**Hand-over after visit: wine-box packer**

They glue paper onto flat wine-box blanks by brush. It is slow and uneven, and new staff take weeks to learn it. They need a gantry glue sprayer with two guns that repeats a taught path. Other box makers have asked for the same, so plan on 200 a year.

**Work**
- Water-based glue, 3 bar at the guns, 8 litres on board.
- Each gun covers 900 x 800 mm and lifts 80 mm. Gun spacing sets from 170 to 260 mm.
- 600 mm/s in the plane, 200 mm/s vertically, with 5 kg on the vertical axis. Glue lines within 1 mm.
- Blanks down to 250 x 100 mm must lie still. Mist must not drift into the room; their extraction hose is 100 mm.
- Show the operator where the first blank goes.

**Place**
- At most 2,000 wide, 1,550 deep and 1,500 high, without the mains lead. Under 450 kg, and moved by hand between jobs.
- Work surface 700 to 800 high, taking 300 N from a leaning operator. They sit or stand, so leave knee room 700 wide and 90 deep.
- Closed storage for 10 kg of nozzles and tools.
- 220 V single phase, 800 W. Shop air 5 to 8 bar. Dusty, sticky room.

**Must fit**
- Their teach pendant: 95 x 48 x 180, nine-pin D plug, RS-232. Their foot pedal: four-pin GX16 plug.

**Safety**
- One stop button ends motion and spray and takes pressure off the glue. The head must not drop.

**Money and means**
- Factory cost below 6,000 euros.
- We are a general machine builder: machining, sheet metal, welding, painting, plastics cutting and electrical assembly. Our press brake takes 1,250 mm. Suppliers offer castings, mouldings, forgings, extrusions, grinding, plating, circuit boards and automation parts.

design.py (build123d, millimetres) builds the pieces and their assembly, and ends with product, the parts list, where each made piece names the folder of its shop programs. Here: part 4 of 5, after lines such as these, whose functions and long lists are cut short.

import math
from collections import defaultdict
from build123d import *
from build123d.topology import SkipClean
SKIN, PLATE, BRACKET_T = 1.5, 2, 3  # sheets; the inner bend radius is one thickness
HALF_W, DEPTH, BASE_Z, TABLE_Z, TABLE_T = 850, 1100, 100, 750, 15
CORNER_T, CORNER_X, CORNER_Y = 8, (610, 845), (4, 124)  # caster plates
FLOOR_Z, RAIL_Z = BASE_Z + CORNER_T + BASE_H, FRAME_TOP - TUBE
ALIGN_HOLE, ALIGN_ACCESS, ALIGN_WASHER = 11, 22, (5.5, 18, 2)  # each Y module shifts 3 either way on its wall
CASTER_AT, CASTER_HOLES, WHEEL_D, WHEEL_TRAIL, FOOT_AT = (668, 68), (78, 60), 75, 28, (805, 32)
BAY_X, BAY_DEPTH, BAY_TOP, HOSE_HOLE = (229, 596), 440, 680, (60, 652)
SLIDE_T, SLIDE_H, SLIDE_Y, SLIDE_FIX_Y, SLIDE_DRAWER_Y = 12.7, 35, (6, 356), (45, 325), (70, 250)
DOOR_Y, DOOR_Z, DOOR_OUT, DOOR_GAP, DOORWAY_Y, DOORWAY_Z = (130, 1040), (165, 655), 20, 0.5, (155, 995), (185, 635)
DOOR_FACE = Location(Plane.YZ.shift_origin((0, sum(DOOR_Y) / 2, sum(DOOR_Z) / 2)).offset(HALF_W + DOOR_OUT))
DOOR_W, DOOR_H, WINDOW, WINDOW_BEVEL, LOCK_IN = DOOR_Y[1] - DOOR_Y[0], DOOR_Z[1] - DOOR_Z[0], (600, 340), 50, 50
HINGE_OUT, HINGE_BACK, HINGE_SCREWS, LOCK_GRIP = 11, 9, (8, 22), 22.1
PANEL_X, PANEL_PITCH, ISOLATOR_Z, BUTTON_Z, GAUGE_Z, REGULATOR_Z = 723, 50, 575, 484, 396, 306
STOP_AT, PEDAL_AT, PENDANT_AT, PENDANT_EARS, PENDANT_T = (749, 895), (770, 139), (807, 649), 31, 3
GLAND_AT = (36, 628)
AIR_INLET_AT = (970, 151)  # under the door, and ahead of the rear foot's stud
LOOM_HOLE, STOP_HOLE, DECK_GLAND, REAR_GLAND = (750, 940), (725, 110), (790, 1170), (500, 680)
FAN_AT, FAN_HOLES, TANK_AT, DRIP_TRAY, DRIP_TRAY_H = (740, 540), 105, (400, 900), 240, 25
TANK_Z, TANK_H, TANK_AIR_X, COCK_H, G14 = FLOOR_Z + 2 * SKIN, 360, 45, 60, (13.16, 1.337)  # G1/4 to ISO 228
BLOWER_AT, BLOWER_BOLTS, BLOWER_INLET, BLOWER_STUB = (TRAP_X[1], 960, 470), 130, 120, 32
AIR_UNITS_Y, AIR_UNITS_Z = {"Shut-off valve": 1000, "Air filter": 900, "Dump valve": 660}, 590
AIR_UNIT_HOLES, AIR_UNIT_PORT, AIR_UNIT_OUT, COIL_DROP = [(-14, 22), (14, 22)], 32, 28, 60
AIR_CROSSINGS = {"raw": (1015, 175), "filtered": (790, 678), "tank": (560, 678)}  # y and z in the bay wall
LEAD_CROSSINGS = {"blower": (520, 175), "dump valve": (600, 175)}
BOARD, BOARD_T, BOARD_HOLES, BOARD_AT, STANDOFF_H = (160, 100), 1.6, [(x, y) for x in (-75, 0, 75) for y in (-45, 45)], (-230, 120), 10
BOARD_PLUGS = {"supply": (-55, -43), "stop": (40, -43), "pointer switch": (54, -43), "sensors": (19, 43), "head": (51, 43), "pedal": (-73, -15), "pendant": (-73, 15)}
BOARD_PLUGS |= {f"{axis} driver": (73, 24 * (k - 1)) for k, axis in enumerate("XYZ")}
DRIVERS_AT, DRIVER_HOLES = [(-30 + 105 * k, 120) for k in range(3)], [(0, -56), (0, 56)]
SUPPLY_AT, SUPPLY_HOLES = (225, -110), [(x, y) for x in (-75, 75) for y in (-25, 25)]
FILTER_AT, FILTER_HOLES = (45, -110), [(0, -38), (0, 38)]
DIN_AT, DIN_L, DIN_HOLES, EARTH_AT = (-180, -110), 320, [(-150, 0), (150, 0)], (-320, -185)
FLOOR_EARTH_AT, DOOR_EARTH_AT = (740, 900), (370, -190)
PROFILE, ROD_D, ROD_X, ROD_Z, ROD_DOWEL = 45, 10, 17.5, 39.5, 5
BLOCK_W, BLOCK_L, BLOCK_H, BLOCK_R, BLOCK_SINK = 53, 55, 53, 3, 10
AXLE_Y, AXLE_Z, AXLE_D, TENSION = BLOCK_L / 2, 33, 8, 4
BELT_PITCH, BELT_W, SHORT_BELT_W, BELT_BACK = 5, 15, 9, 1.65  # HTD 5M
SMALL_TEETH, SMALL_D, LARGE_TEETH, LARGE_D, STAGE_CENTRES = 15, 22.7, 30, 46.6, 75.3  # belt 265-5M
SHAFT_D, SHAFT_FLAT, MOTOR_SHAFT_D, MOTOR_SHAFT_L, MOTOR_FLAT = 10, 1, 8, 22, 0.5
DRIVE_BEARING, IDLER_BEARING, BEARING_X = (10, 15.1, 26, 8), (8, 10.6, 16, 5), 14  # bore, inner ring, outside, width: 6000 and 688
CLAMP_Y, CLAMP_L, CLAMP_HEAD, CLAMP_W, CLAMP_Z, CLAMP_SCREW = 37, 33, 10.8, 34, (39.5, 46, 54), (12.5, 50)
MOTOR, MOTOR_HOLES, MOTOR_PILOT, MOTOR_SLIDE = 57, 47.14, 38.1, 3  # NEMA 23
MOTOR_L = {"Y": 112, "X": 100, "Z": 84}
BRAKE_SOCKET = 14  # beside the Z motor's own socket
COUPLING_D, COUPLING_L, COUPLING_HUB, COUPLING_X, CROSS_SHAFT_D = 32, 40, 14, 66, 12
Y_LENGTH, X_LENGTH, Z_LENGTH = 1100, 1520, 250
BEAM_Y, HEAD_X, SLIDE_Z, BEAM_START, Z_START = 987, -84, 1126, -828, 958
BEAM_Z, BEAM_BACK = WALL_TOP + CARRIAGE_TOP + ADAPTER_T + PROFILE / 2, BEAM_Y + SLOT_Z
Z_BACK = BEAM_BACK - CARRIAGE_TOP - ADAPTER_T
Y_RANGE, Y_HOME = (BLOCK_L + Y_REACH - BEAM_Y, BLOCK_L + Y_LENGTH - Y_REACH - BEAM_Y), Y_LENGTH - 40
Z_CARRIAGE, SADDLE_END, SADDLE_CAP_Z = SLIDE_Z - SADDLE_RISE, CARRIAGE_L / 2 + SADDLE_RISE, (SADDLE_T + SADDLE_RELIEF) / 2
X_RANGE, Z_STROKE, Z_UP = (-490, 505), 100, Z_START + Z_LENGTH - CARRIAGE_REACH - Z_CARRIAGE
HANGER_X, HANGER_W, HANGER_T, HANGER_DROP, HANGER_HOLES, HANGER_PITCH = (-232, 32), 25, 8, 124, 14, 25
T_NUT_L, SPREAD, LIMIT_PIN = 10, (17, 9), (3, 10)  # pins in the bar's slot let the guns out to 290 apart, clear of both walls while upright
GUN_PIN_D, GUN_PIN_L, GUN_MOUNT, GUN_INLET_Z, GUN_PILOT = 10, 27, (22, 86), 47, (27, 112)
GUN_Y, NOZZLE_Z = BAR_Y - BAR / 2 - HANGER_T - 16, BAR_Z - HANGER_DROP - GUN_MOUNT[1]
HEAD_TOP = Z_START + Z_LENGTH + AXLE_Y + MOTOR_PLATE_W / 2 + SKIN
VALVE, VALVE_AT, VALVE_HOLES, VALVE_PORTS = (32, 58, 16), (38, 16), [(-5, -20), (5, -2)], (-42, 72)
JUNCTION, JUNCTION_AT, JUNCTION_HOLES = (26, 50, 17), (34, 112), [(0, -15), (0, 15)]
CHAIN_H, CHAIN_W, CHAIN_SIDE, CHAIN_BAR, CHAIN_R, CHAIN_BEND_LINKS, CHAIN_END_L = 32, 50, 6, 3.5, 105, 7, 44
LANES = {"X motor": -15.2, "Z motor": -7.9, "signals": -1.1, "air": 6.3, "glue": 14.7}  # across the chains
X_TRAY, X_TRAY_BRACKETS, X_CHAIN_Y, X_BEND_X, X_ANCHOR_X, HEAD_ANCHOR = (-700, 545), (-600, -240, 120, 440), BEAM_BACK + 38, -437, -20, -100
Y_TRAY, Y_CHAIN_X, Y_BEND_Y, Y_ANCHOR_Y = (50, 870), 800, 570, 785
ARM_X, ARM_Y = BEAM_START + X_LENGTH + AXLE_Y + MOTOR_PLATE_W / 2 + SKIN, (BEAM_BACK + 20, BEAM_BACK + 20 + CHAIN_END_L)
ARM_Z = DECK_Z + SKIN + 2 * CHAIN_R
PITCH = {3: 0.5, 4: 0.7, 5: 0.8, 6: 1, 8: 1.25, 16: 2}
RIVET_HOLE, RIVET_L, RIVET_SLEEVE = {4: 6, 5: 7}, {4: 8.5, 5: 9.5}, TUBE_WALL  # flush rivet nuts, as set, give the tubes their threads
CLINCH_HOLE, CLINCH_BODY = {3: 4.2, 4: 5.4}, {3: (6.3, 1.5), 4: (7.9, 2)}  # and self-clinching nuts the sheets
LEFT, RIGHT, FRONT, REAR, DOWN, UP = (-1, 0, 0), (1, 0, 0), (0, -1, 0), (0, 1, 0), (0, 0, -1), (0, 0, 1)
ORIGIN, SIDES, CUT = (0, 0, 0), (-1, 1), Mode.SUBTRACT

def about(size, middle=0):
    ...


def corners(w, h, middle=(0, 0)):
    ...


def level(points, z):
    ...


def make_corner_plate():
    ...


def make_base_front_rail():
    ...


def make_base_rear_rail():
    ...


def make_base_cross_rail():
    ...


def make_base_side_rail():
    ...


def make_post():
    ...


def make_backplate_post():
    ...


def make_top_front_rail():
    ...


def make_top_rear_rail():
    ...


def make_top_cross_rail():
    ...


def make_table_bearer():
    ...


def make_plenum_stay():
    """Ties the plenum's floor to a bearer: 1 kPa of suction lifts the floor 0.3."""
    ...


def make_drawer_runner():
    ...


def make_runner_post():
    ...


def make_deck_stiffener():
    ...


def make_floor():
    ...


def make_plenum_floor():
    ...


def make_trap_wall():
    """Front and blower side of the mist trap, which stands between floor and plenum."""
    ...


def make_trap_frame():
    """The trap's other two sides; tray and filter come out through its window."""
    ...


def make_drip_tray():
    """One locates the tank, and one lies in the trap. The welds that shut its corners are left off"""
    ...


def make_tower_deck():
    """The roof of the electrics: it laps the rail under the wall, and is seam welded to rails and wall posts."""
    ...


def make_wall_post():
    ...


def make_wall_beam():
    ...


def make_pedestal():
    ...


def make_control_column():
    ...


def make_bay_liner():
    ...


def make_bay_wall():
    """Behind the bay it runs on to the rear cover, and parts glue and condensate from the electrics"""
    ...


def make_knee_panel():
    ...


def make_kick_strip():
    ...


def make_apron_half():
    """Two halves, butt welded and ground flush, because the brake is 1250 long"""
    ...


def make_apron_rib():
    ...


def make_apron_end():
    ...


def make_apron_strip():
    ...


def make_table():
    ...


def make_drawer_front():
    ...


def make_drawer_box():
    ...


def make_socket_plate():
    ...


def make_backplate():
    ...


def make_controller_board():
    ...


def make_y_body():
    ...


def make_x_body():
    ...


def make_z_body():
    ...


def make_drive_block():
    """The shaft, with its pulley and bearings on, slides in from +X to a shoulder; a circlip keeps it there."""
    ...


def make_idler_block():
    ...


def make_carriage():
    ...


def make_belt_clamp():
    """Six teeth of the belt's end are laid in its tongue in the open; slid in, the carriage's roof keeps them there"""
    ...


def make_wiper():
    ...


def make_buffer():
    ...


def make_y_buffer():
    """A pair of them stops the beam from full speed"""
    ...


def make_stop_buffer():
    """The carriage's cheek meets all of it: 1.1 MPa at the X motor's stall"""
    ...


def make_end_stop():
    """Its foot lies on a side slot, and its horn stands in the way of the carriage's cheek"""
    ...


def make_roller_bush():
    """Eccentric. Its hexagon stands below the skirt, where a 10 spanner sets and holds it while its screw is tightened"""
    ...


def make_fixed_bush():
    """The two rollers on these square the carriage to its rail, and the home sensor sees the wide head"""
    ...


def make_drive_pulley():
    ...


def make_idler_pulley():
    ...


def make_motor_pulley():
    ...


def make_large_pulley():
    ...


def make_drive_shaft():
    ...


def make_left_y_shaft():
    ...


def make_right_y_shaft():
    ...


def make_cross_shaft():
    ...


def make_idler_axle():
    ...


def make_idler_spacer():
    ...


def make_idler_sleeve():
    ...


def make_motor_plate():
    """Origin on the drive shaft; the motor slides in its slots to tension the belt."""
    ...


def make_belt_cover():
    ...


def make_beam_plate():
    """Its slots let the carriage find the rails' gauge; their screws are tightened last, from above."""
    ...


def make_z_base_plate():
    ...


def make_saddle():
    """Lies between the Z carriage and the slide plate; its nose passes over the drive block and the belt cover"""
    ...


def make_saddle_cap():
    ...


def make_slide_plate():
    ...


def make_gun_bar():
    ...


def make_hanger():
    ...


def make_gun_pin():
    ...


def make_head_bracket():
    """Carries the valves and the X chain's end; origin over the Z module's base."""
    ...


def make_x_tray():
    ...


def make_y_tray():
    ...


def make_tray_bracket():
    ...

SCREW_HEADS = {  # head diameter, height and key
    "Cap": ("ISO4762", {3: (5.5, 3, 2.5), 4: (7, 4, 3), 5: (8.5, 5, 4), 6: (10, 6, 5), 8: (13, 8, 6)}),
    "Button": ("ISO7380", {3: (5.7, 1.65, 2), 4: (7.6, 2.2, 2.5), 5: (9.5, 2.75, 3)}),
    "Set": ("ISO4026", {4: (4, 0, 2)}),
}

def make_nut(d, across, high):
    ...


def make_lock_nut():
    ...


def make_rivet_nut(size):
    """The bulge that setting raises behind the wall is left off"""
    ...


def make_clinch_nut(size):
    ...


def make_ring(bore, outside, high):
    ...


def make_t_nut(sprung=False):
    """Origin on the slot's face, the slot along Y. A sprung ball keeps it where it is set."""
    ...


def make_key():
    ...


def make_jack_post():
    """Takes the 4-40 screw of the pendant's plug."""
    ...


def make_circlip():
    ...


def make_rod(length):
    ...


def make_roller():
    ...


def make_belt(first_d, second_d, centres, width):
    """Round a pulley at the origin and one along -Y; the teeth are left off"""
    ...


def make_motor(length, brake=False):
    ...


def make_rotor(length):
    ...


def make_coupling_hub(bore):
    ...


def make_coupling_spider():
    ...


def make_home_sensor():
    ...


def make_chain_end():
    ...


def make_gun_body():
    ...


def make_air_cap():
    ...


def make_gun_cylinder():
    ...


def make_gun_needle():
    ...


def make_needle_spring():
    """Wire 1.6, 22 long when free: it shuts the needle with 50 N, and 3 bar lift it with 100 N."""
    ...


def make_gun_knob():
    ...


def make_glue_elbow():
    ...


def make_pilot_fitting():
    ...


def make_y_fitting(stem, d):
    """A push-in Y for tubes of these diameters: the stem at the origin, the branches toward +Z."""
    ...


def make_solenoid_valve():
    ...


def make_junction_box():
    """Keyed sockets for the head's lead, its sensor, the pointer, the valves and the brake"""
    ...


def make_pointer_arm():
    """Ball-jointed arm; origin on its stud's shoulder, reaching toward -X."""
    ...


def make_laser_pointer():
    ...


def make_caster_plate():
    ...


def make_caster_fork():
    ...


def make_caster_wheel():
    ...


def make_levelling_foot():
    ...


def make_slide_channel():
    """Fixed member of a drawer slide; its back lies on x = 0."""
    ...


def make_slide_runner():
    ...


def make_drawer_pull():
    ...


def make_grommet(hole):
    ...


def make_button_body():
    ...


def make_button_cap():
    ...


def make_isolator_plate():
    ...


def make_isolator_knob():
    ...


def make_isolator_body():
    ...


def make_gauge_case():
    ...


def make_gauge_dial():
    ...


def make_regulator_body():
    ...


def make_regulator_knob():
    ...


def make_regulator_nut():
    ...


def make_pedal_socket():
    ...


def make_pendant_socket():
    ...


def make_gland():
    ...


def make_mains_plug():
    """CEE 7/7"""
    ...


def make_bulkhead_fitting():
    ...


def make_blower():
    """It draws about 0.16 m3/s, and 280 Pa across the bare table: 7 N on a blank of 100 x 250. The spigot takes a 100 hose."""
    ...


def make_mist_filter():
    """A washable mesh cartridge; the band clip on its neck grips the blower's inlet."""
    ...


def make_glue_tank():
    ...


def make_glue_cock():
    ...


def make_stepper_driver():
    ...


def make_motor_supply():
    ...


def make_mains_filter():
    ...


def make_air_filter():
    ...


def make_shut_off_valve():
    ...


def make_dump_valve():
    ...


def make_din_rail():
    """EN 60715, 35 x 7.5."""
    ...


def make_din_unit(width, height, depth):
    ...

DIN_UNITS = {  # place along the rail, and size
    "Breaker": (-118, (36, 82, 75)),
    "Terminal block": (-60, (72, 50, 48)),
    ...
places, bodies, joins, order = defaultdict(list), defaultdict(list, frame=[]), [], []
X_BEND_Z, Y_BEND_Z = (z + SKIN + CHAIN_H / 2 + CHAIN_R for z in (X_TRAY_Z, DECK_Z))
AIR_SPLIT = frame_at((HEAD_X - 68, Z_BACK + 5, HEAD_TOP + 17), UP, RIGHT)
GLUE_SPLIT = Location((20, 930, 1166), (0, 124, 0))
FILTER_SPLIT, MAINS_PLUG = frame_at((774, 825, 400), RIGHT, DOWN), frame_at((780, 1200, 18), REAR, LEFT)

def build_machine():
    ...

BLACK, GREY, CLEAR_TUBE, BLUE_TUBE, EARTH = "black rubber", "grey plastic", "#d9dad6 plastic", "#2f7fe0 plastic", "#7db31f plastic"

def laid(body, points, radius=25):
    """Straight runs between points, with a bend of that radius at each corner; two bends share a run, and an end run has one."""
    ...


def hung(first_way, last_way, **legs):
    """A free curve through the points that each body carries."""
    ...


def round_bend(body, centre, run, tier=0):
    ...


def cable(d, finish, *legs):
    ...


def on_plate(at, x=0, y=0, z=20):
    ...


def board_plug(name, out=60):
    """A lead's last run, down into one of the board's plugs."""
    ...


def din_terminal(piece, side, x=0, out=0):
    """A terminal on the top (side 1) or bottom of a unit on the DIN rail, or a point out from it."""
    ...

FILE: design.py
def through_deck(lane, start, tier=0):
    """From the electrics up through the loom's grommet."""
    hole = (LOOM_HOLE[0] + lane, LOOM_HOLE[1] - tier)
    return start + [(*hole, start[-1][2]), (*hole, Y_BEND_Z - CHAIN_R + tier + 8)]


def to_beam(lane, start, tier=0):
    """From the deck through the Y chain to the chain arm; lane lies across the chain, tier toward its inside."""
    x, low, high = Y_CHAIN_X + lane, Y_BEND_Z - CHAIN_R + tier, ARM_Z + CHAIN_H / 2 - tier
    entry = [(x, Y_TRAY[1] + 8, low + 2), (x, Y_ANCHOR_Y, low)]
    turn_y, over = ARM_Y[1] + 45 - tier, BEAM_Z + 15 + lane
    arm = [(x, ARM_Y[0], high), (x, turn_y, high), (x, turn_y, over), (690, turn_y - 5, over)]
    return laid("frame", start + entry) + round_bend("Y chain", (x, Y_BEND_Y, Y_BEND_Z), REAR, tier), arm


def to_head(lane, start, stiff=False):
    """On along the tray and through the X chain to its end on the head; a stiff tube arches into the tray."""
    first, arm = to_beam(lane, start)
    y, low = X_CHAIN_Y + lane, X_BEND_Z - CHAIN_R
    entry = [(640, y + 15, low + 40 + lane), (560, y, low + 28 + lane), (430, y, low)] if stiff else [(X_TRAY[1] + 40, y, low)]
    tray_run = laid("beam", arm + entry + [(X_ANCHOR_X, y, low)], 120 if stiff else 25)
    return first + tray_run + round_bend("X chain", (X_BEND_X, y, X_BEND_Z), RIGHT) + [["head", [HEAD_X + HEAD_ANCHOR + 15, y, HEAD_TOP - CHAIN_H / 2], RIGHT]]


def chain_runs():
    runs = []
    for off in about(CHAIN_W - CHAIN_H):
        x, y = Y_CHAIN_X + off, X_CHAIN_Y + off
        runs += [
            [["X chain", [X_BEND_X, y, X_BEND_Z + CHAIN_R], RIGHT], ["head", [HEAD_X + HEAD_ANCHOR, y, HEAD_TOP - CHAIN_H / 2], RIGHT]],
            [["X chain", [X_BEND_X + 156, y, X_BEND_Z - CHAIN_R], RIGHT], ["beam", [X_ANCHOR_X, y, X_BEND_Z - CHAIN_R], RIGHT]],
            [["Y chain", [x, Y_BEND_Y, Y_BEND_Z + CHAIN_R], REAR], ["beam", [x, ARM_Y[0], Y_BEND_Z + CHAIN_R], REAR]],
            [["Y chain", [x, Y_BEND_Y + 156, Y_BEND_Z - CHAIN_R], REAR], ["frame", [x, Y_ANCHOR_Y, Y_BEND_Z - CHAIN_R], REAR]],
        ]
    return [cable(CHAIN_H, "black plastic", run) for run in runs]


def belt_cords(modules):
    cords = []
    for name, rider, length, at in (("right Y", "beam", Y_LENGTH, BEAM_Y - BLOCK_L), ("left Y", "beam", Y_LENGTH, BEAM_Y - BLOCK_L), ("X", "head", X_LENGTH, HEAD_X - BEAM_START), ("Z", "slide", Z_LENGTH, Z_CARRIAGE - Z_START)):
        unit, z = modules[name], AXLE_Z + SMALL_TEETH * BELT_PITCH / math.tau
        cords.append(cable(0.5, BLACK, [[body, unit.point(0, y, z), unit.way(REAR)] for body, y in ((rider, at + CLAMP_Y), (unit.body, length + 10), (f"{name[-1]} shaft", length + AXLE_Y))]))
    return cords


def head_lines():
    def leaving(lane):
        return HEAD_X + HEAD_ANCHOR + CHAIN_END_L, X_CHAIN_Y + lane, HEAD_TOP - CHAIN_H / 2

    def mouth(split, d, side):
        return (split * Pos(side * 0.9 * d, 0, 6 * d)).position

    def socket(x, side):
        return HEAD_X + JUNCTION_AT[0] + x, Z_BACK + JUNCTION_AT[1] + side * (JUNCTION[1] / 2 + 6), HEAD_TOP + BRACKET_T + JUNCTION[2] / 2

    def driver_lead(k, out):
        return [on_plate(DRIVERS_AT[k], -43, -14, 26), on_plate(DRIVERS_AT[k], -43, -14, out), on_plate(DRIVERS_AT[k], -43, 90 + 12 * k, out)]

    glue_way, port_y = Plane(GLUE_SPLIT).z_dir, Z_BACK + VALVE_AT[1] - 11
    port_x, port_z = [HEAD_X + VALVE_AT[0] + x for x in VALVE_PORTS], [HEAD_TOP + BRACKET_T + (k + 0.5) * VALVE[2] for k in range(2)]
    inlets = [(x - GUN_MOUNT[0] + 55, GUN_Y, NOZZLE_Z + GUN_INLET_Z + 25) for x in HANGER_X]
    pilots = [(x - GUN_MOUNT[0] + GUN_PILOT[0], GUN_Y, NOZZLE_Z + GUN_PILOT[1] + 24) for x in HANGER_X]
    regulator = (PANEL_X - PANEL_PITCH, 36, REGULATOR_Z + 32)
    x_lane, z_lane, signal_lane, air_lane, glue_lane = LANES.values()
    x_lead, x_arm = to_beam(x_lane, through_deck(x_lane, driver_lead(0, 92)))
    signal = through_deck(signal_lane, [*board_plug("head", 70)[::-1], on_plate(BOARD_AT, BOARD_PLUGS["head"][0], 130, 70)])
    y_sensor = [*board_plug("sensors", 55)[::-1], on_plate(BOARD_AT, BOARD_PLUGS["sensors"][0], 140, 55)]
    x_sensor, sensor_arm = to_beam(2, through_deck(2, y_sensor, tier=6), tier=6)
    air = through_deck(air_lane, [regulator, (673, 36, 372), (780, 140, 372), (780, 140, 645)])
    gland_x, gland_z = REAR_GLAND
    slack = [(*TANK_AT, TANK_Z + TANK_H + COCK_H), (*TANK_AT, 650), (TANK_AT[0], 600, 650), (gland_x, 600, gland_z)]  # lets the tank be lifted out
    glue = slack + [(gland_x, DECK_GLAND[1], gland_z), (*DECK_GLAND, gland_z), (*DECK_GLAND, 790)]
    box_x, box_y, box_z = HEAD_X + JUNCTION_AT[0] - JUNCTION[0] / 2 - 6, Z_BACK + JUNCTION_AT[1], socket(0, 1)[2]
    brake = (-125.5, Z_BACK - AXLE_Z + STAGE_CENTRES + MOTOR / 2 + 5, Z_START + Z_LENGTH + AXLE_Y - BRAKE_SOCKET)
    return [
        # glue, 8 mm: tank, round the outside of the electrics into the tower, splitter, guns.
        # The head's loops of glue and air are dressed close, so that they pass over the right Y module
        cable(8, CLEAR_TUBE, to_head(glue_lane, glue, stiff=True),
              hung(RIGHT, glue_way, head=[leaving(glue_lane), (-75, 1050, 1228), (-35, 1005, 1190), (-12, 945, 1184), GLUE_SPLIT.position])),
        cable(8, CLEAR_TUBE, hung(glue_way, DOWN, head=[mouth(GLUE_SPLIT, 8, 1), (103, 880, 1085)], slide=[(52, 790, 1037), (-51, 785, 1000), (-128, 785, 976), (-181, 790, 928), inlets[0]])),
        cable(8, CLEAR_TUBE, hung(glue_way, DOWN, head=[mouth(GLUE_SPLIT, 8, -1), (130, 870, 1090)], slide=[(70, 755, 1046), (64, 770, 940), inlets[1]])),
        cable(8, CLEAR_TUBE, to_head(air_lane, air, stiff=True),
              hung(RIGHT, RIGHT, head=[leaving(air_lane), (-108, 1042, 1222), (-140, 1015, 1190), (-183, 970, 1215), (-186, 940, 1268), AIR_SPLIT.position])),
        *[cable(6, CLEAR_TUBE, hung(RIGHT, RIGHT, head=[mouth(AIR_SPLIT, 6, side), (port_x[0], port_y, z)])) for side, z in zip(SIDES, port_z)],
        cable(4, BLACK, hung(RIGHT, DOWN, head=[(port_x[1], port_y, port_z[0]), (58, 925, 1258), (88, 905, 1203), (110, 865, 1125)], slide=[(70, 800, 1046), (-39, 790, 1014), (-149, 790, 1021), (-203, 790, 995), pilots[0]])),
        cable(4, BLACK, hung(RIGHT, DOWN, head=[(port_x[1], port_y, port_z[1]), (62, 928, 1280), (95, 915, 1243), (120, 895, 1175), (130, 855, 1100)], slide=[(68, 770, 1036), (48, 785, 975), pilots[1]])),
        # motor, encoder and brake leads
        cable(7, BLACK, laid("frame", driver_lead(1, 80) + [(744, 955, 632), (744, 955, 800), (700, 1182, 865), (610, 1182, 873), (560, 1182, 880)])),
        cable(7, BLACK, x_lead, laid("beam", x_arm[:2] + [(*x_arm[1][:2], 1110), (719.5, 1135, 1110), (719.5, 1078, 1110)])),
        cable(7, BLACK, to_head(z_lane, through_deck(z_lane, driver_lead(2, 100))),
              hung(RIGHT, FRONT, head=[leaving(z_lane), (-82, 1038, 1243), (-74, 1067, 1237), (-96, 1087, 1237), (-127, 1074, 1240), (-125.5, 1003, 1235.5)])),
        cable(3, GREY, hung(LEFT, FRONT, head=[(box_x, box_y, box_z), (-108, 1062, 1282), (brake[0], 1092, 1250), (brake[0], 1060, brake[2]), brake])),
        # valves, home sensors and pointer
        cable(6, GREY, to_head(signal_lane, signal), hung(RIGHT, FRONT, head=[leaving(signal_lane), (-120, 1047, 1256), (-85, 1104, 1266), (-69, 1107, 1270), (-55, 1097, 1274), socket(0, 1)])),
        *[cable(3, GREY, hung(FRONT, FRONT, head=[socket(5 * side, -1), (HEAD_X + VALVE_AT[0] + 10 * side, Z_BACK + VALVE_AT[1] + VALVE[1] / 2, z)])) for side, z in zip(SIDES, port_z)],
        cable(3, BLACK, hung(REAR, FRONT, head=[socket(8.5, 1), (-42, 1090, 1258), (-60, 1030, 1180), (-52, 985, 1135), (-52, 950, 1166), (-52, 921, 1176)])),
        cable(3, BLACK, hung(REAR, DOWN, head=[socket(-8.5, 1), (-70, 1100, 1262), (-92, 1090, 1215), (-115, 1005, 1160), (-150, 925, 1100), (-160, 905, 1010), (-190, 907, 975), (-196.5, 907, 946)])),
        cable(3, GREY, x_sensor, laid("beam", sensor_arm + [(600, X_CHAIN_Y, BEAM_Z), (558, BEAM_BACK + 8, BEAM_Z), (558, BEAM_BACK + 8, 1016), (515, BEAM_Y, 1016), (HEAD_X + X_RANGE[1] + 41, BEAM_Y, 1016)])),
        cable(3, GREY, laid("frame", y_sensor + [(756, 955, 670), (756, 955, 815), (690, 1120, 850), (588, 1120, 870), *[(588, BLOCK_L + Y_HOME + 12, z) for z in (935, 961)]])),
    ]


def cabinet_lines():
    def link(a, b, side, out, d=5, finish=GREY):
        return cable(d, finish, laid("frame", [din_terminal(a[0], side, a[1]), din_terminal(a[0], side, a[1], out), din_terminal(b[0], side, b[1], out), din_terminal(b[0], side, b[1])], 16))

    def run(d, finish, *points):
        return cable(d, finish, laid("frame", points, 4 * d))

    def into(piece, side, x, out):
        return din_terminal(piece, side, x, out), din_terminal(piece, side, x)

    def supply(y):
        return on_plate(SUPPLY_AT, -100, y, 16), on_plate(SUPPLY_AT, -100, y, 60)

    def dry(name):
        """Into a bulkhead fitting from the electrics' side."""
        return [(BAY_X[1] + out, *AIR_CROSSINGS[name]) for out in (100, 20)]

    def wet(name):
        return [(BAY_X[1] - out, *AIR_CROSSINGS[name]) for out in (56, 22)]

    def port(piece, side, lead=50):
        return [(BAY_X[1] - AIR_UNIT_OUT, AIR_UNITS_Y[piece] + side * (AIR_UNIT_PORT + out), AIR_UNITS_Z) for out in (lead, 0)]

    def gland(name):
        return [(BAY_X[1] + out, *LEAD_CROSSINGS[name]) for out in (50, -56)]

    left, right = about(2 * PANEL_PITCH, PANEL_X)
    cord = [MAINS_PLUG.position, (890, 1160, 14), (925, 500, 130), (915, 210, 250), (940, 130, 342), (975, 100, 352), (978, 85, 410), (1000, 70, 470), (968, 55, 550), (925, 42, 606), (HALF_W + 25, *GLAND_AT), (820, *GLAND_AT), (785, 40, 600), (PANEL_X + 24, 45, ISOLATOR_Z)]
    floor_lug, door_lug = Vector(*FLOOR_EARTH_AT, FLOOR_Z + SKIN + 2), (DOOR_FACE * Pos(DOOR_EARTH_AT[0] - 5, DOOR_EARTH_AT[1], -SKIN - 2)).position
    branches = [(FILTER_SPLIT * Pos(side * 7.2, 0, 48)).position for side in SIDES]
    tank_x, (blower_x, blower_y, blower_z) = TANK_AT[0] + TANK_AIR_X, Vector(BLOWER_AT) + Vector(170, -30, 78)
    return [
        # 220 V
        cable(8, BLACK, hung(RIGHT, LEFT, frame=cord)),
        run(6, GREY, (PANEL_X, 62, ISOLATOR_Z), (PANEL_X, 150, ISOLATOR_Z), *into("Breaker", 1, 0, 120)),
        run(5, GREY, *into("Breaker", -1, 0, 100)[::-1], on_plate(FILTER_AT, 18, -100), on_plate(FILTER_AT, 18, -31)),
        run(5, GREY, on_plate(FILTER_AT, -18, 31), on_plate(FILTER_AT, -18, 105), *into("Terminal block", 1, -6, 105)),
        link(("Terminal block", 18), ("Logic supply", 0), -1, 88),
        link(("Terminal block", 30), ("Contactor", 0), 1, 75),
        link(("Terminal block", 30), ("Blower relay", -6), -1, 75),
        run(5, GREY, *supply(-30), on_plate(SUPPLY_AT, -130, -80, 60), *into("Contactor", -1, 0, 82)),
        run(6, BLACK, *into("Blower relay", -1, 7, 125)[::-1], *gland("blower"), (blower_x, 780, 165), (blower_x, 780, blower_z), (blower_x, blower_y, blower_z)),
        run(3, EARTH, (PANEL_X + 18, 62, ISOLATOR_Z - 15), (PANEL_X + 18, 140, ISOLATOR_Z - 15), on_plate(EARTH_AT, 0, 50, 30), on_plate(EARTH_AT, 0, 6, 2)),
        run(3, EARTH, on_plate(EARTH_AT, 6, 0, 2), *into("Terminal block", -1, -30, 70)),
        run(3, EARTH, on_plate(EARTH_AT, 0, -6, 2), on_plate(EARTH_AT, 0, -60, 20), (700, 500, floor_lug.Z + 3), floor_lug - Vector(0, 5, 0)),
        cable(3, EARTH, hung(REAR, REAR, frame=[floor_lug + Vector(0, 5, 0), (770, 960, 190), (800, 900, 300), (830, 880, 250)], door=[door_lug])),
        # 48 V and step signals
        *[run(4, "#c0281e plastic", *supply(10 + 12 * k), on_plate(at, -43, -38, 60), on_plate(at, -43, -38, 26)) for k, at in enumerate(DRIVERS_AT)],
        *[run(4, GREY, *board_plug(f"{'XYZ'[k]} driver")[::-1], on_plate(at, -43, 10 + 12 * k, 60), on_plate(at, -43, 10 + 12 * k, 26)) for k, at in enumerate(DRIVERS_AT)],
        # 24 V: board, coils of contactor and relay, fan, stop circuit, buttons and sockets
        run(4, "#c0281e plastic", *board_plug("supply")[::-1], *into("Logic supply", 1, -10, 85)),
        link(("Terminal block", 12), ("Logic supply", 0), 1, 92, 4, "#c0281e plastic"),
        link(("Terminal block", 6), ("Contactor", -14), -1, 62, 4, "#c0281e plastic"),
        link(("Terminal block", 21), ("Blower relay", 0), 1, 84, 4, "#c0281e plastic"),
        run(3, BLACK, *into("Logic supply", 1, 10, 125)[::-1], (690, 1040, 425), (690, 1085, 440), (690, 1085, FAN_AT[1] - 60)),
        run(5, GREY, (STOP_AT[0], 42, STOP_AT[1]), (STOP_AT[0], STOP_HOLE[1], STOP_AT[1]), (*STOP_HOLE, 800), (*STOP_HOLE, 440), *into("Contactor", 1, 14, 130)),
        *[run(4, GREY, (x, 42, BUTTON_Z), (x, 125, BUTTON_Z), *into("Terminal block", 1, -30 + 8 * k, 110 + 6 * k)) for k, x in enumerate((left, PANEL_X))],
        run(4, GREY, (right, 42, BUTTON_Z), (right, 125, BUTTON_Z), *board_plug("pointer switch")),
        run(4, GREY, (STOP_AT[0] + 6, 42, STOP_AT[1]), (STOP_AT[0] + 6, STOP_HOLE[1], STOP_AT[1]), *[(STOP_HOLE[0] + 6, STOP_HOLE[1], z) for z in (800, 520)], *board_plug("stop")),
        run(4, GREY, *board_plug("stop", 50)[::-1], *into("Contactor", 1, -14, 115)),
        run(5, GREY, *into("Contactor", -1, 14, 140)[::-1], (690, 580, 160), *gland("dump valve"), *[(BAY_X[1] - AIR_UNIT_OUT, AIR_UNITS_Y["Dump valve"], z) for z in (300, AIR_UNITS_Z - COIL_DROP)]),
        run(5, GREY, (PENDANT_AT[0], 6, PENDANT_AT[1]), (PENDANT_AT[0], 38, PENDANT_AT[1]), (760, 70, PENDANT_AT[1]), *board_plug("pendant")),
        run(4, GREY, (PEDAL_AT[0], 13, PEDAL_AT[1]), (PEDAL_AT[0], 45, PEDAL_AT[1]), (PEDAL_AT[0], 110, 260), *board_plug("pedal")),
        # air: inlet, shut-off valve, filter, regulators, gauges, dump valve, tank
        run(8, BLUE_TUBE, (HALF_W - 20, *AIR_INLET_AT), (780, *AIR_INLET_AT), *dry("raw")),
        run(8, BLUE_TUBE, *wet("raw")[::-1], *port("Shut-off valve", 1)),
        run(8, BLUE_TUBE, port("Shut-off valve", -1)[1], port("Air filter", 1)[1]),
        run(8, BLUE_TUBE, *port("Air filter", -1, 20)[::-1], (*wet("filtered")[0][:2], AIR_UNITS_Z), *wet("filtered")),
        run(8, BLUE_TUBE, *dry("filtered")[::-1], (FILTER_SPLIT.position.X, FILTER_SPLIT.position.Y, AIR_CROSSINGS["filtered"][1]), FILTER_SPLIT.position),
        *[run(8, BLUE_TUBE, mouth, (mouth.X, mouth.Y, 200), (x, 36, 200), (x, 36, REGULATOR_Z - 32)) for mouth, x in zip(branches, (left, right))],
        *[run(4, BLUE_TUBE, (x, 52, REGULATOR_Z), (x, 95, REGULATOR_Z), (x, 95, GAUGE_Z), (x, 36, GAUGE_Z)) for x in (left, right)],
        run(8, BLUE_TUBE, (right, 36, REGULATOR_Z + 32), (right, 36, 372), (795, 150, 372), (795, 150, AIR_CROSSINGS["tank"][1]), *dry("tank")),
        run(8, BLUE_TUBE, *wet("tank")[::-1], (*wet("tank")[0][:2], AIR_UNITS_Z), *port("Dump valve", -1, 20)),
        run(8, BLUE_TUBE, *port("Dump valve", 1)[::-1], *level([(505, 742), (505, 540), (tank_x, 540), (tank_x, TANK_AT[1])], AIR_UNITS_Z), (tank_x, TANK_AT[1], TANK_Z + TANK_H)),
    ]


# ================================================================ pieces
def made(material, finish, *names):
    return {name: {"folder": name.lower().replace(" ", "_"), "material": material, "finish": finish} for name in names}


def bought(name, finish, grams, material=None, threads=(), **more):
    return {"bought": name, "finish": finish, "grams": grams} | ({"material": material} if material else {}) | ({"threads": threads} if threads else {}) | more


def thread(d, points, way, length, male=False, pitch=None):
    return [{"male": male, "d": d, "pitch": pitch or PITCH[d], "from": list(p), "to": list(Vector(p) + Vector(way) * length)} for p in points]


def parts_list():
    white, blue, anodised, black, zinc = "#e6e8ec paint", "#2868d6 paint", "#1d1e22 anodised", "black plastic", "zinc steel"
    red, gun, chain = "#c42a2a plastic", "automatic spray gun, 1.0 nozzle, one 3 bar air port for piston and atomising", "drag chain 25 x 38, R105"
    coupling, caster, slide = "jaw coupling D32 L40, 10 to 12, clamp hubs", "swivel caster 75, 150 kg", "ball drawer slide 35 x 12.7 x 350 with hold-in detent"
    button, stop, gauge = "push button 22 mm, 24 V 3 A", "emergency stop button 22 mm, 2 NC, 24 V 3 A", "panel pressure gauge 40, 0 to 1 MPa"
    regulator, handle, lock = "relieving air regulator G1/4, 0.05 to 0.5 MPa", "isolator handle 64 x 66", "quarter-turn cam lock 16"
    pointer, hinge, switch = "laser pointer 5 V 1 mW on a ball-joint arm", "two-part cabinet hinge 16 x 60, either hand", "latching push switch 22 mm, 24 V 3 A"
    pieces = {
        **made("mild steel S235", white, "Corner plate", "Base front rail", "Base rear rail", "Base cross rail", "Base side rail", "Post", "Backplate post"),
        **made("mild steel S235", white, "Top front rail", "Top rear rail", "Top cross rail", "Table bearer", "Plenum stay", "Drawer runner", "Runner post", "Deck stiffener", "Wall post", "Wall beam"),
        **made("steel DC01", white, "Floor", "Plenum floor", "Tower deck", "Y tray", "Pedestal", "Control column", "Bay liner", "Bay wall"),
        **made("steel DC01", white, "Hood", "Hood side", "Hood rim", "Left rear cover", "Right rear cover", "Tank hatch"),
        **made("steel DC01", white, "Trap wall", "Trap frame", "Trap lid", "Drip tray"),
        **made("steel DC01", blue, "Wall panel", "Knee panel", "Kick strip", "Apron half", "Apron rib", "Apron end", "Apron strip", "Hood panel"),
        **made("steel DC01", blue, "Pendant holder", "Door", "Drawer front", "Drawer box", "Belt cover", "Head bracket"),
        **made("steel DC01", "black paint", "X tray", "Tray bracket", "Chain arm"),
        **made("galvanised steel DX51D", zinc, "Backplate"),
        **made("phenolic laminate", "#a9803f plastic", "Table"),
        **made("phenolic laminate", "#9a5f35 plastic", "Socket plate"),
        **made("acrylic", "#15171c plastic", "Window"),
        **made("FR4", "green plastic", "Controller board"),
        **made("aluminium 6063-T6", anodised, "Y body", "X body", "Z body"),
        **made("aluminium 6063-T6", "aluminium", "Gun bar"),
        **made("aluminium 6061-T6", anodised, "Drive block", "Idler block", "Carriage", "End stop", "Motor plate", "Beam plate", "Z base plate", "Saddle"),
        **made("aluminium 6061-T6", "aluminium", "Belt clamp", "Drive pulley", "Idler pulley", "Motor pulley", "Large pulley", "Slide plate", "Hanger"),
        **made("stainless steel 303", "stainless steel", "Roller bush", "Fixed bush", "Drive shaft", "Left Y shaft", "Right Y shaft", "Idler axle", "Idler spacer", "Idler sleeve", "Gun pin"),
        **made("steel C45", "chrome", "Cross shaft"),
        **made("acetal (POM)", black, "Wiper", "Saddle cap"),
        **made("rubber NBR", "black rubber", "Buffer", "Y buffer", "Stop buffer"),
        "Drive bearing outer": {"bought": "BEARING 6000"},
        "Drive bearing inner": {"bought": "BEARING 6000"},
        "Idler bearing outer": {"bought": "BEARING 688"},
        "Idler bearing inner": {"bought": "BEARING 688"},
        "Washer M5": {"bought": "ISO7089 M5"},
        "Nut M3": {"bought": "ISO4032 M3"},
        "Nut M4": {"bought": "ISO4032 M4"},
        "Nut M5": {"bought": "ISO4032 M5"},
        "Lock nut M16": {"bought": "ISO4035 M16"},
        "Standoff": {"bought": "STANDOFF M3x10"},
        "Stud M3": {"bought": "STUD M3x10"},
        "Stud M4": {"bought": "STUD M4x10"},
        "Washer M4": {"bought": "ISO7089 M4"},
        "Lock nut M4": {"bought": "ISO10511 M4"},
        **{f"Clinch nut M{size}": {"bought": f"CLINCH M{size}"} for size in CLINCH_HOLE},
        **{f"Rivet nut M{size}": bought(f"flush rivet nut M{size}, grip 1 to 3", zinc, {4: 0.9, 5: 1.2}[size], "steel", thread(size, [(0, 0, -RIVET_SLEEVE)], DOWN, length - RIVET_SLEEVE)) for size, length in RIVET_L.items()},
        "Circlip": bought("circlip DIN 472 26 x 1.2", "blackened steel", 1, "spring steel", flexible=True),
        "T-nut": bought("T-slot nut M5, slot 6", zinc, 2, "steel", thread(5, [(0, 0, -0.5)], DOWN, 4.5)),
        "Sprung T-nut": bought("T-slot nut M5, slot 6, with spring ball", zinc, 3, "steel", thread(5, [(0, 0, -0.5)], DOWN, 4.5)),
        "Wide washer": bought("wide washer ISO 7094, 5.5 x 18 x 2", zinc, 3.6, "steel"),
        "Key": bought("parallel key DIN 6885 A 3 x 3 x 12", "steel", 0.8, "steel"),
        "Limit pin": bought("spring pin ISO 8752 3 x 10", "stainless steel", 0.3, "stainless spring steel 301"),
        "Jack post": bought("D-sub jack post 4-40 with M3 x 8 stud", "nickel", 1, "brass", thread(3, [ORIGIN], DOWN, 8, True)),
        "Roller": bought("U-groove track roller bearing 8 x 24 x 11 2RS, for 10 rod", "steel", 28, "steel"),
        "Short belt": bought("timing belt HTD 265-5M-9", "black rubber", 9, "rubber"),
        "Coupling spider": bought(coupling, "#2f8a35 plastic", 5, "TPU"),
        "Home sensor": bought("inductive sensor for slot 6, side face, 5 mm on all metals, NPN, 24 V", "#d9a92b plastic", 25),
        "Chain bend": bought(chain, black, 330, "PA6"),
        "Chain end": bought("drag chain end bracket 25 x 38 with strain relief", black, 25, "PA6"),
        "Gun body": bought(gun, "chrome", 240, "aluminium", thread(5, [(42, 0, GUN_MOUNT[1])], LEFT, 15) + thread(10, [(16, 0, GUN_INLET_Z)], LEFT, 8, pitch=1) + thread(5, [(GUN_PILOT[0], 0, GUN_PILOT[1])], DOWN, 6) + thread(12, [(0, 0, 30)], UP, 8, pitch=1) + thread(21, [(0, 0, 100)], UP, 4, True, 1)),
        "Air cap": bought(gun, "stainless steel", 35, "stainless steel 304", thread(12, [(0, 0, 30)], UP, 7, True, 1)),
        "Gun cylinder": bought(gun, "#4563b8 paint", 15, "aluminium", thread(10, [(0, 0, 126)], DOWN, 4, pitch=1) + thread(21, [(0, 0, 100)], UP, 4, pitch=1)),
        "Needle spring": bought(gun, "stainless steel", 2, "stainless spring steel 301"),
        "Gun needle": bought(gun, "stainless steel", 22, "stainless steel 304"),
        "Gun knob": bought(gun, "aluminium", 30, "aluminium", thread(10, [(0, 0, 126)], DOWN, 6, True, 1)),
        "Glue elbow": bought("push-in swivel elbow 8, M10x1", black, 22, threads=thread(10, [ORIGIN], DOWN, 7, True, 1)),
        "Pilot fitting": bought("push-in fitting 4, M5", "nickel", 10, threads=thread(5, [ORIGIN], DOWN, 4, True)),
        "Glue splitter": bought("push-in Y fitting 8", black, 14),
        "Air splitter": bought("push-in reducing Y fitting, 8 to 6", "#1c2466 plastic", 9),
        "Supply splitter": bought("push-in Y fitting 8 for air", black, 14),
        "Solenoid valve": bought("3/2 solenoid valve 24 V 3 W with push-in fitting 6 and reducer to 4", "#2c2d31 plastic", 90),
        "Junction box": bought("terminal box with six M8 sockets, 24 V 2 A", black, 40),
        "Pointer arm": bought(pointer, "#6e7078 paint", 35, threads=thread(4, [ORIGIN], RIGHT, 6, True)),
        "Laser pointer": bought(pointer, black, 25),
        "Caster plate": bought(caster, zinc, 220, "steel"),
        "Caster fork": bought(caster, "#4d565c paint", 260, "steel"),
        "Caster wheel": bought(caster, "#b3b09c plastic", 140, "PA6"),
        "Levelling foot": bought("levelling foot M16 x 100, pad 80", zinc, 420, "steel", thread(16, [(0, 0, 43)], UP, 82, True)),
        "Slide channel": bought(slide, zinc, 190, "steel"),
        "Slide runner": bought(slide, zinc, 150, "steel", thread(4, [(SLIDE_T, y, 0) for y in SLIDE_DRAWER_Y], LEFT, 8.5)),
        "Drawer pull": bought("snap-in flush pull 96 x 21", "#454b54 plastic", 14, "ABS"),
        "Hinge base": bought(hinge, "chrome", 45, "zinc", thread(4, [(-HINGE_OUT, 0, -z) for z in HINGE_SCREWS], RIGHT, 8)),
        "Hinge leaf": bought(hinge, "chrome", 38, "zinc", thread(4, [(0, -HINGE_BACK, z) for z in HINGE_SCREWS], REAR, 5.8)),
        "Lock barrel": bought(lock, "chrome", 22, "zinc", thread(16, [ORIGIN], DOWN, 22, True, 1.5)),
        "Lock plug": bought(lock, "chrome", 12, "zinc", thread(4, [(0, 0, -LOCK_GRIP)], UP, 8)),
        "Lock cam": bought("lock cam 38", zinc, 11, "steel"),
        "Grommet": bought("grommet for a 26 hole", "black rubber", 2, "rubber"),
        "Loom grommet": bought("grommet for a 56 hole", "black rubber", 5, "rubber"),
        "Panel nut M16": bought("panel nut M16x1.5", "nickel", 4, "brass", thread(16, [ORIGIN], UP, 4, pitch=1.5)),
        "Panel nut M22": bought("panel nut M22x1", "nickel", 7, "brass", thread(22, [ORIGIN], UP, 4, pitch=1)),
        "Button body": bought(button, "chrome", 30, threads=thread(22, [ORIGIN], DOWN, 16, True, 1)),
        "Start cap": bought(button, "#1f8a62 plastic", 3),
        "Switch body": bought(switch, "chrome", 30, threads=thread(22, [ORIGIN], DOWN, 16, True, 1)),
        "Green cap": bought(switch, "#1f8a62 plastic", 3),
        "Red cap": bought(switch, "#9c1f2b plastic", 3),
        "Stop body": bought(stop, "chrome", 35, threads=thread(22, [ORIGIN], DOWN, 16, True, 1)),
        "Stop mushroom": bought(stop, red, 14),
        "Isolator plate": bought(handle, "#e0a51c plastic", 30, threads=thread(22, [ORIGIN], DOWN, 12, True, 1)),
        "Isolator knob": bought(handle, red, 25),
        "Isolator body": bought("isolator switch, 2 poles, 230 V 20 A", black, 130, threads=thread(22, [(0, 0, -SKIN)], DOWN, 12.5, pitch=1)),
        "Gauge case": bought(gauge, "chrome", 85),
        "Gauge dial": bought(gauge, "#e3e5f2 paint", 4),
        "Regulator body": bought(regulator, "aluminium", 180, threads=thread(30, [(0, 0, -SKIN)], UP, 9 + SKIN, True, 1.5)),
        "Regulator knob": bought(regulator, black, 15),
        "Regulator nut": bought("panel nut M30x1.5", "#a3213a plastic", 4, threads=thread(30, [ORIGIN], UP, 8, pitch=1.5)),
        "Pedal socket": bought("GX16 socket, 4 pins", "nickel", 12, threads=thread(16, [ORIGIN], DOWN, 13, True, 1.5)),
        "Pendant socket": bought("DE-9 socket", "#5a82c4 plastic", 7),
        "Cord gland": bought("cable gland M16x1.5 with cord grip", "white plastic", 8, "PA6", thread(16, [ORIGIN], DOWN, 8, True, 1.5)),
        "Mains plug": bought("earthed mains plug 250 V 16 A", black, 45),
        "Air inlet": bought("push-in bulkhead fitting 8", "nickel", 35, threads=thread(16, [ORIGIN], DOWN, 20, True, 1.5)),
        "Bulkhead fitting": bought("push-in bulkhead union 8", "nickel", 35, threads=thread(16, [ORIGIN], DOWN, 20, True, 1.5)),
        "Blower": bought("centrifugal blower 220 V 330 W with thermal cut-out and guarded outlet", "grey paint", 7500, threads=thread(6, level(corners(BLOWER_BOLTS, BLOWER_BOLTS), 0), DOWN, 8)),
        "Mist filter": bought("mist filter cartridge 200 x 120, neck 120 with band clip", "stainless steel", 700),
        "Lid seal": bought("self-adhesive EPDM foam tape 8 x 3", "black rubber", 5, "foam"),
        "Glue tank": bought("pressure tank 10 l, 6 bar, with relief valve and push-in air inlet 8", "stainless steel", 9500, "stainless steel 304", thread(G14[0], [(0, 0, TANK_H)], DOWN, 12, pitch=G14[1])),
        "Glue cock": bought("ball valve G1/4 with push-in fitting 8", "stainless steel", 90, "stainless steel 316", thread(G14[0], [ORIGIN], DOWN, 9, True, G14[1])),
        "Cabinet fan": bought("fan 120 x 25, 24 V 3 W", black, 150, threads=thread(4, level(corners(FAN_HOLES, FAN_HOLES), 0), UP, 10)),
        "Stepper driver": bought("stepper driver 48 V 5.6 A, open or closed loop", "black paint", 290),
        "Motor supply": bought("power supply 220 V to 48 V 350 W", "aluminium", 760, threads=thread(4, level(SUPPLY_HOLES, 0), UP, 6)),
        "Logic supply": bought("DIN rail power supply 220 V to 24 V 60 W", "#5a6f94 plastic", 330, "PC"),
        "Breaker": bought("circuit breaker, 2 poles, 230 V C10", "white plastic", 210, "PA6"),
        "Contactor": bought("contactor 9 A with two auxiliary contacts, coil 24 V", "grey plastic", 340, "PA6"),
        "Blower relay": bought("relay 10 A on DIN socket, coil 24 V", "#c98a2e plastic", 80, "PA6"),
        "Terminal block": bought("DIN rail terminal block, 12 ways, 2.5 mm2", "grey plastic", 110, "PA6"),
        "Mains filter": bought("mains filter 230 V 10 A", "nickel", 160),
        "Air filter": bought("air filter with water trap G1/4", "aluminium", 220),
        "Shut-off valve": bought("lockable 3/2 shut-off valve G1/4 with exhaust", "aluminium", 200),
        "Dump valve": bought("direct-acting 3/2 solenoid valve G1/4, normally closed, 24 V 6 W, with silencer", "aluminium", 260),
        "DIN rail": bought("DIN rail 35 x 7.5 x 320", zinc, 110, "steel"),
        "Toothed washer": bought("toothed lock washer DIN 6798 A 4.3", zinc, 0.2, "spring steel"),
        "Earth lug": bought("earth ring terminal M4", "brass", 0.5, "brass"),
    }
    pieces["Corner plate"]["threads"] = thread(16, [(*FOOT_AT, -CORNER_T / 2)], UP, CORNER_T) + thread(6, level(corners(*CASTER_HOLES, CASTER_AT), -CORNER_T / 2), UP, CORNER_T)
    for bore in (SHAFT_D, CROSS_SHAFT_D):
        pieces[f"Coupling hub {bore}"] = bought(coupling, anodised, 30, "aluminium", thread(4, [(-0.6, 10.5, COUPLING_L / 2 - 7)], LEFT, 9))
    for axis, length, rating, grams in (
        ("Y", Y_LENGTH, "3 N m 4.2 A with 1000-line encoder", 1450),
        ("X", X_LENGTH, "2.2 N m 4 A with 1000-line encoder", 1200),
        ("Z", Z_LENGTH, "1.2 N m 3 A with 24 V 2 N m power-off brake", 1000),
    ):
        motor = f"stepper motor NEMA 23, keyed shaft, {rating}"
        pieces[f"{axis} motor"] = bought(motor, "black paint", 0.75 * grams)
        pieces[f"{axis} rotor"] = bought(motor, "steel", 0.25 * grams)
        pieces[f"{axis} rod"] = bought(f"hardened and ground guide rod 10 h6 x {length + 2 * ROD_DOWEL}", "chrome", round(0.617 * (length + 2 * ROD_DOWEL)), "hardened shaft steel")
        pieces[f"{axis} belt"] = bought(f"timing belt HTD 5M-15, polyurethane with steel cords, {2 * (length + BLOCK_L) + SMALL_TEETH * BELT_PITCH} long", "black rubber", round(0.13 * length), "TPU")
    for name in places:
        if " screw M" in name:
            pieces[name] = {"bought": f"{SCREW_HEADS[name.split()[0]][0]} {name.split()[-1]}", "finish": "stainless steel"}
    return pieces


def joint(name, kind, on, moves, at, axis, **more):
    return {"name": name, "type": kind, "on": on, "moves": moves, "at": list(at), "axis": list(axis), **more}


def door_joints(name, face, width, swing, k):
    pin, plug = (face * Pos(width / 2 + HINGE_BACK, 0, HINGE_OUT - DOOR_OUT)).position, (face * Pos(LOCK_IN - width / 2, 0, -10)).position
    return [
        joint(name, "hinge", "frame", name, pin, UP, range=[0, swing], after={f"{name} lock": 90}, holds_by="hand"),
        joint(f"{name} lock", "hinge", name, f"{name} lock", plug, Plane(face).z_dir, range=[0, 90], holds_by=[f"Lock plug-{k}", f"Lock barrel-{k}"]),
    ]


def drive_trains(modules):
    """Rotor, 2 : 1 belt, drive shaft, long belt and idler of each axis."""
    hinges, couples = [], []
    for k, (name, unit) in enumerate(modules.items(), 1):
        axis = name[-1]
        end, across = {"Y": Y_LENGTH, "X": X_LENGTH, "Z": Z_LENGTH}[axis] + AXLE_Y, unit.way(LEFT)
        shaft, rotor, idler, stage = f"{axis} shaft", f"{axis} rotor", f"{name} idler", "YXZ".index(axis) + 1
        if name != "left Y":
            hinges.append(joint(shaft, "hinge", unit.body, shaft, unit.point(0, end, AXLE_Z), across))
            hinges.append(joint(rotor, "hinge", unit.body, rotor, unit.point(0, end, AXLE_Z - STAGE_CENTRES), across))
            couples.append({"follows": shaft, "drive": axis, "ratio": 360 / (SMALL_TEETH * BELT_PITCH), "cable": True})
            couples.append({"follows": rotor, "drive": shaft, "ratio": LARGE_TEETH / SMALL_TEETH, "between": [f"Motor pulley-{stage}", f"Large pulley-{stage}"], "belt": f"Short belt-{stage}"})
        hinges.append(joint(idler, "hinge", unit.body, idler, unit.point(0, -AXLE_Y, AXLE_Z), across))
        couples.append({"follows": idler, "drive": shaft, "ratio": 1, "between": [f"Idler pulley-{k}", f"Drive pulley-{k}"], "belt": f"{axis} belt-{2 if name == 'left Y' else 1}"})
    return hinges, couples


def copies(name, piece):
    return [place * piece for place in places[name]]


if __name__ == "__main__":
    modules = build_machine()
    assembly = Compound(children=[
        *copies("Base front rail", make_base_front_rail()),  # Base front rail
        *copies("Base cross rail", make_base_cross_rail()),  # Base cross rail
        *copies("Base rear rail", make_base_rear_rail()),  # Base rear rail
        *copies("Corner plate", make_corner_plate()),  # Corner plate
        *copies("Base side rail", make_base_side_rail()),  # Base side rail
        *copies("Post", make_post()),  # Post
        *copies("Backplate post", make_backplate_post()),  # Backplate post
        *copies("Floor", make_floor()),  # Floor
        *copies("Stud M4", make_ring(0, 4, 10)),  # Stud M4
        *copies("Top cross rail", make_top_cross_rail()),  # Top cross rail
        *copies("Top front rail", make_top_front_rail()),  # Top front rail
        *copies("Top rear rail", make_top_rear_rail()),  # Top rear rail
        *copies("Table bearer", make_table_bearer()),  # Table bearer
        *copies("Plenum floor", make_plenum_floor()),  # Plenum floor
        *copies("Plenum stay", make_plenum_stay()),  # Plenum stay
        *copies("Trap wall", make_trap_wall()),  # Trap wall
        *copies("Trap frame", make_trap_frame()),  # Trap frame
        *copies("Drip tray", make_drip_tray()),  # Drip tray
        *copies("Bay liner", make_bay_liner()),  # Bay liner
        *copies("Bay wall", make_bay_wall()),  # Bay wall
        *copies("Runner post", make_runner_post()),  # Runner post
        *copies("Drawer runner", make_drawer_runner()),  # Drawer runner
        *copies("Pedestal", make_pedestal()),  # Pedestal
        *copies("Control column", make_control_column()),  # Control column
        *copies("Clinch nut M3", make_clinch_nut(3)),  # Clinch nut M3
        *copies("Wall post", make_wall_post()),  # Wall post
        *copies("Wall beam", make_wall_beam()),  # Wall beam
        *copies("Tower deck", make_tower_deck()),  # Tower deck
        *copies("Deck stiffener", make_deck_stiffener()),  # Deck stiffener
        *copies("Y tray", make_y_tray()),  # Y tray
        *copies("Stud M3", make_ring(0, 3, 10)),  # Stud M3
        *copies("Rivet nut M5", make_rivet_nut(5)),  # Rivet nut M5
        *copies("Rivet nut M4", make_rivet_nut(4)),  # Rivet nut M4
        *copies("Caster plate", make_caster_plate()),  # Caster plate
        *copies("Caster fork", make_caster_fork()),  # Caster fork
        *copies("Caster wheel", make_caster_wheel()),  # Caster wheel

        *copies("Levelling foot", make_levelling_foot()),  # Levelling foot
        *copies("Lock nut M16", make_nut(16, 24, 8)),  # Lock nut M16
        *copies("Blower", make_blower()),  # Blower
        *copies("Mist filter", make_mist_filter()),  # Mist filter
        *copies("Glue tank", make_glue_tank()),  # Glue tank
        *copies("Glue cock", make_glue_cock()),  # Glue cock
        *copies("Cord gland", make_gland()),  # Cord gland
        *copies("Panel nut M16", make_nut(16, 19, 4)),  # Panel nut M16
        *copies("Air inlet", make_bulkhead_fitting()),  # Air inlet
        *copies("Bulkhead fitting", make_bulkhead_fitting()),  # Bulkhead fitting
        *copies("Pedal socket", make_pedal_socket()),  # Pedal socket
        *copies("Button body", make_button_body()),  # Button body
        *copies("Start cap", make_button_cap()),  # Start cap
        *copies("Panel nut M22", make_nut(22, 27, 4)),  # Panel nut M22
        *copies("Switch body", make_button_body()),  # Switch body
        *copies("Green cap", make_button_cap()),  # Green cap
        *copies("Red cap", make_button_cap()),  # Red cap
        *copies("Isolator plate", make_isolator_plate()),  # Isolator plate
        *copies("Isolator knob", make_isolator_knob()),  # Isolator knob
        *copies("Isolator body", make_isolator_body()),  # Isolator body
        *copies("Gauge case", make_gauge_case()),  # Gauge case
        *copies("Gauge dial", make_gauge_dial()),  # Gauge dial
        *copies("Regulator body", make_regulator_body()),  # Regulator body
        *copies("Regulator knob", make_regulator_knob()),  # Regulator knob
        *copies("Regulator nut", make_regulator_nut()),  # Regulator nut
        *copies("Socket plate", make_socket_plate()),  # Socket plate
        *copies("Pendant socket", make_pendant_socket()),  # Pendant socket
        *copies("Jack post", make_jack_post()),  # Jack post
        *copies("Nut M3", make_nut(3, 5.5, 2.4)),  # Nut M3
        *copies("Loom grommet", make_grommet(56)),  # Loom grommet
        *copies("Grommet", make_grommet(26)),  # Grommet
        *copies("Earth lug", make_ring(4.3, 10, 1)),  # Earth lug
        *copies("Toothed washer", make_ring(4.3, 8, 0.5)),  # Toothed washer
        *copies("Nut M4", make_nut(4, 7, 3.2)),  # Nut M4
        *copies("Backplate", make_backplate()),  # Backplate
        *copies("Standoff", make_ring(3, 4.2, STANDOFF_H)),  # Standoff
        *copies("Clinch nut M4", make_clinch_nut(4)),  # Clinch nut M4
        *copies("Controller board", make_controller_board()),  # Controller board
        *copies("Motor supply", make_motor_supply()),  # Motor supply
        *copies("Stepper driver", make_stepper_driver()),  # Stepper driver
        *copies("Mains filter", make_mains_filter()),  # Mains filter
        *copies("Air filter", make_air_filter()),  # Air filter
        *copies("Shut-off valve", make_shut_off_valve()),  # Shut-off valve
        *copies("Dump valve", make_dump_valve()),  # Dump valve
        *copies("DIN rail", make_din_rail()),  # DIN rail
        *copies("Breaker", make_din_unit(*DIN_UNITS["Breaker"][1])),  # Breaker
        *copies("Terminal block", make_din_unit(*DIN_UNITS["Terminal block"][1])),  # Terminal block
        *copies("Contactor", make_din_unit(*DIN_UNITS["Contactor"][1])),  # Contactor
        *copies("Blower relay", make_din_unit(*DIN_UNITS["Blower relay"][1])),  # Blower relay
        *copies("Logic supply", make_din_unit(*DIN_UNITS["Logic supply"][1])),  # Logic supply
        *copies("Air splitter", make_y_fitting(8, 6)),  # Air splitter
        *copies("Supply splitter", make_y_fitting(8, 8)),  # Supply splitter
        *copies("Mains plug", make_mains_plug()),  # Mains plug
        *copies("Slide channel", make_slide_channel()),  # Slide channel
        *copies("Slide runner", make_slide_runner()),  # Slide runner
        *copies("Drawer box", make_drawer_box()),  # Drawer box
        *copies("Drawer front", make_drawer_front()),  # Drawer front
        *copies("Drawer pull", make_drawer_pull()),  # Drawer pull
        *copies("Table", make_table()),  # Table
        *copies("Knee panel", make_knee_panel()),  # Knee panel
        *copies("Kick strip", make_kick_strip()),  # Kick strip
        *copies("Apron half", make_apron_half()),  # Apron half
        *copies("Apron rib", make_apron_rib()),  # Apron rib
        *copies("Apron end", make_apron_end()),  # Apron end
        *copies("Apron strip", make_apron_strip()),  # Apron strip
        *copies("Y body", make_y_body()),  # Y body
        *copies("Y rod", make_rod(Y_LENGTH)),  # Y rod
        *copies("T-nut", make_t_nut()),  # T-nut
        *copies("Sprung T-nut", make_t_nut(sprung=True)),  # Sprung T-nut
        *copies("Wide washer", make_ring(*ALIGN_WASHER)),  # Wide washer
        *copies("Carriage", make_carriage()),  # Carriage
        *copies("Washer M5", make_ring(5.3, 10, 1)),  # Washer M5
        *copies("Roller", make_roller()),  # Roller
        *copies("Roller bush", make_roller_bush()),  # Roller bush
        *copies("Fixed bush", make_fixed_bush()),  # Fixed bush
        *copies("Belt clamp", make_belt_clamp()),  # Belt clamp
        *copies("Wiper", make_wiper()),  # Wiper
        *copies("Drive block", make_drive_block()),  # Drive block
        *copies("Drive pulley", make_drive_pulley()),  # Drive pulley
        *copies("Key", make_key()),  # Key
        *copies("Right Y shaft", make_right_y_shaft()),  # Right Y shaft
        *copies("Drive bearing outer", make_ring(DRIVE_BEARING[1] + 0.04, *DRIVE_BEARING[2:])),  # Drive bearing outer
        *copies("Drive bearing inner", make_ring(*DRIVE_BEARING[:2], DRIVE_BEARING[3])),  # Drive bearing inner
        *copies("Circlip", make_circlip()),  # Circlip
        *copies("Idler pulley", make_idler_pulley()),  # Idler pulley
        *copies("Idler bearing outer", make_ring(IDLER_BEARING[1] + 0.04, *IDLER_BEARING[2:])),  # Idler bearing outer
        *copies("Idler bearing inner", make_ring(*IDLER_BEARING[:2], IDLER_BEARING[3])),  # Idler bearing inner
        *copies("Idler sleeve", make_idler_sleeve()),  # Idler sleeve
        *copies("Idler block", make_idler_block()),  # Idler block
        *copies("Idler spacer", make_idler_spacer()),  # Idler spacer
        *copies("Idler axle", make_idler_axle()),  # Idler axle
        *copies("Buffer", make_buffer()),  # Buffer
        *copies("Y buffer", make_y_buffer()),  # Y buffer
        *copies("Y belt", make_belt(SMALL_D, SMALL_D, Y_LENGTH + BLOCK_L, BELT_W)),  # Y belt
        *copies("Home sensor", make_home_sensor()),  # Home sensor
        *copies("Motor plate", make_motor_plate()),  # Motor plate
        *copies("Y motor", make_motor(MOTOR_L["Y"])),  # Y motor
        *copies("Y rotor", make_rotor(MOTOR_L["Y"])),  # Y rotor
        *copies("Washer M4", make_ring(4.3, 9, 0.8)),  # Washer M4
        *copies("Lock nut M4", make_lock_nut()),  # Lock nut M4
        *copies("Large pulley", make_large_pulley()),  # Large pulley
        *copies("Motor pulley", make_motor_pulley()),  # Motor pulley
        *copies("Short belt", make_belt(LARGE_D, SMALL_D, STAGE_CENTRES, SHORT_BELT_W)),  # Short belt
        *copies("Belt cover", make_belt_cover()),  # Belt cover
        *copies("Left Y shaft", make_left_y_shaft()),  # Left Y shaft
        *copies("Coupling hub 10", make_coupling_hub(SHAFT_D)),  # Coupling hub 10
        *copies("Coupling hub 12", make_coupling_hub(CROSS_SHAFT_D)),  # Coupling hub 12
        *copies("Coupling spider", make_coupling_spider()),  # Coupling spider
        *copies("Cross shaft", make_cross_shaft()),  # Cross shaft
        *copies("X body", make_x_body()),  # X body
        *copies("X rod", make_rod(X_LENGTH)),  # X rod
        *copies("Drive shaft", make_drive_shaft()),  # Drive shaft
        *copies("End stop", make_end_stop()),  # End stop
        *copies("Stop buffer", make_stop_buffer()),  # Stop buffer
        *copies("X belt", make_belt(SMALL_D, SMALL_D, X_LENGTH + BLOCK_L, BELT_W)),  # X belt
        *copies("X motor", make_motor(MOTOR_L["X"])),  # X motor
        *copies("X rotor", make_rotor(MOTOR_L["X"])),  # X rotor
        *copies("Beam plate", make_beam_plate()),  # Beam plate
        *copies("X tray", make_x_tray()),  # X tray
        *copies("Tray bracket", make_tray_bracket()),  # Tray bracket
        *copies("Z body", make_z_body()),  # Z body
        *copies("Z rod", make_rod(Z_LENGTH)),  # Z rod
        *copies("Z belt", make_belt(SMALL_D, SMALL_D, Z_LENGTH + BLOCK_L, BELT_W)),  # Z belt
        *copies("Z motor", make_motor(MOTOR_L["Z"], brake=True)),  # Z motor
        *copies("Z rotor", make_rotor(MOTOR_L["Z"])),  # Z rotor
        *copies("Pointer arm", make_pointer_arm()),  # Pointer arm
        *copies("Laser pointer", make_laser_pointer()),  # Laser pointer
        *copies("Z base plate", make_z_base_plate()),  # Z base plate
        *copies("Head bracket", make_head_bracket()),  # Head bracket
        *copies("Solenoid valve", make_solenoid_valve()),  # Solenoid valve
        *copies("Junction box", make_junction_box()),  # Junction box
        *copies("Chain end", make_chain_end()),  # Chain end
        *copies("Gun bar", make_gun_bar()),  # Gun bar
        *copies("Limit pin", make_ring(1.8, *LIMIT_PIN)),  # Limit pin
        *copies("Saddle", make_saddle()),  # Saddle
        *copies("Saddle cap", make_saddle_cap()),  # Saddle cap
        *copies("Slide plate", make_slide_plate()),  # Slide plate
        *copies("Hanger", make_hanger()),  # Hanger
        *copies("Gun pin", make_gun_pin()),  # Gun pin
        *copies("Gun body", make_gun_body()),  # Gun body
        *copies("Air cap", make_air_cap()),  # Air cap
        *copies("Gun cylinder", make_gun_cylinder()),  # Gun cylinder
        *copies("Gun knob", make_gun_knob()),  # Gun knob
        *copies("Gun needle", make_gun_needle()),  # Gun needle
        *copies("Needle spring", make_needle_spring()),  # Needle spring
        *copies("Glue elbow", make_glue_elbow()),  # Glue elbow
        *copies("Pilot fitting", make_pilot_fitting()),  # Pilot fitting
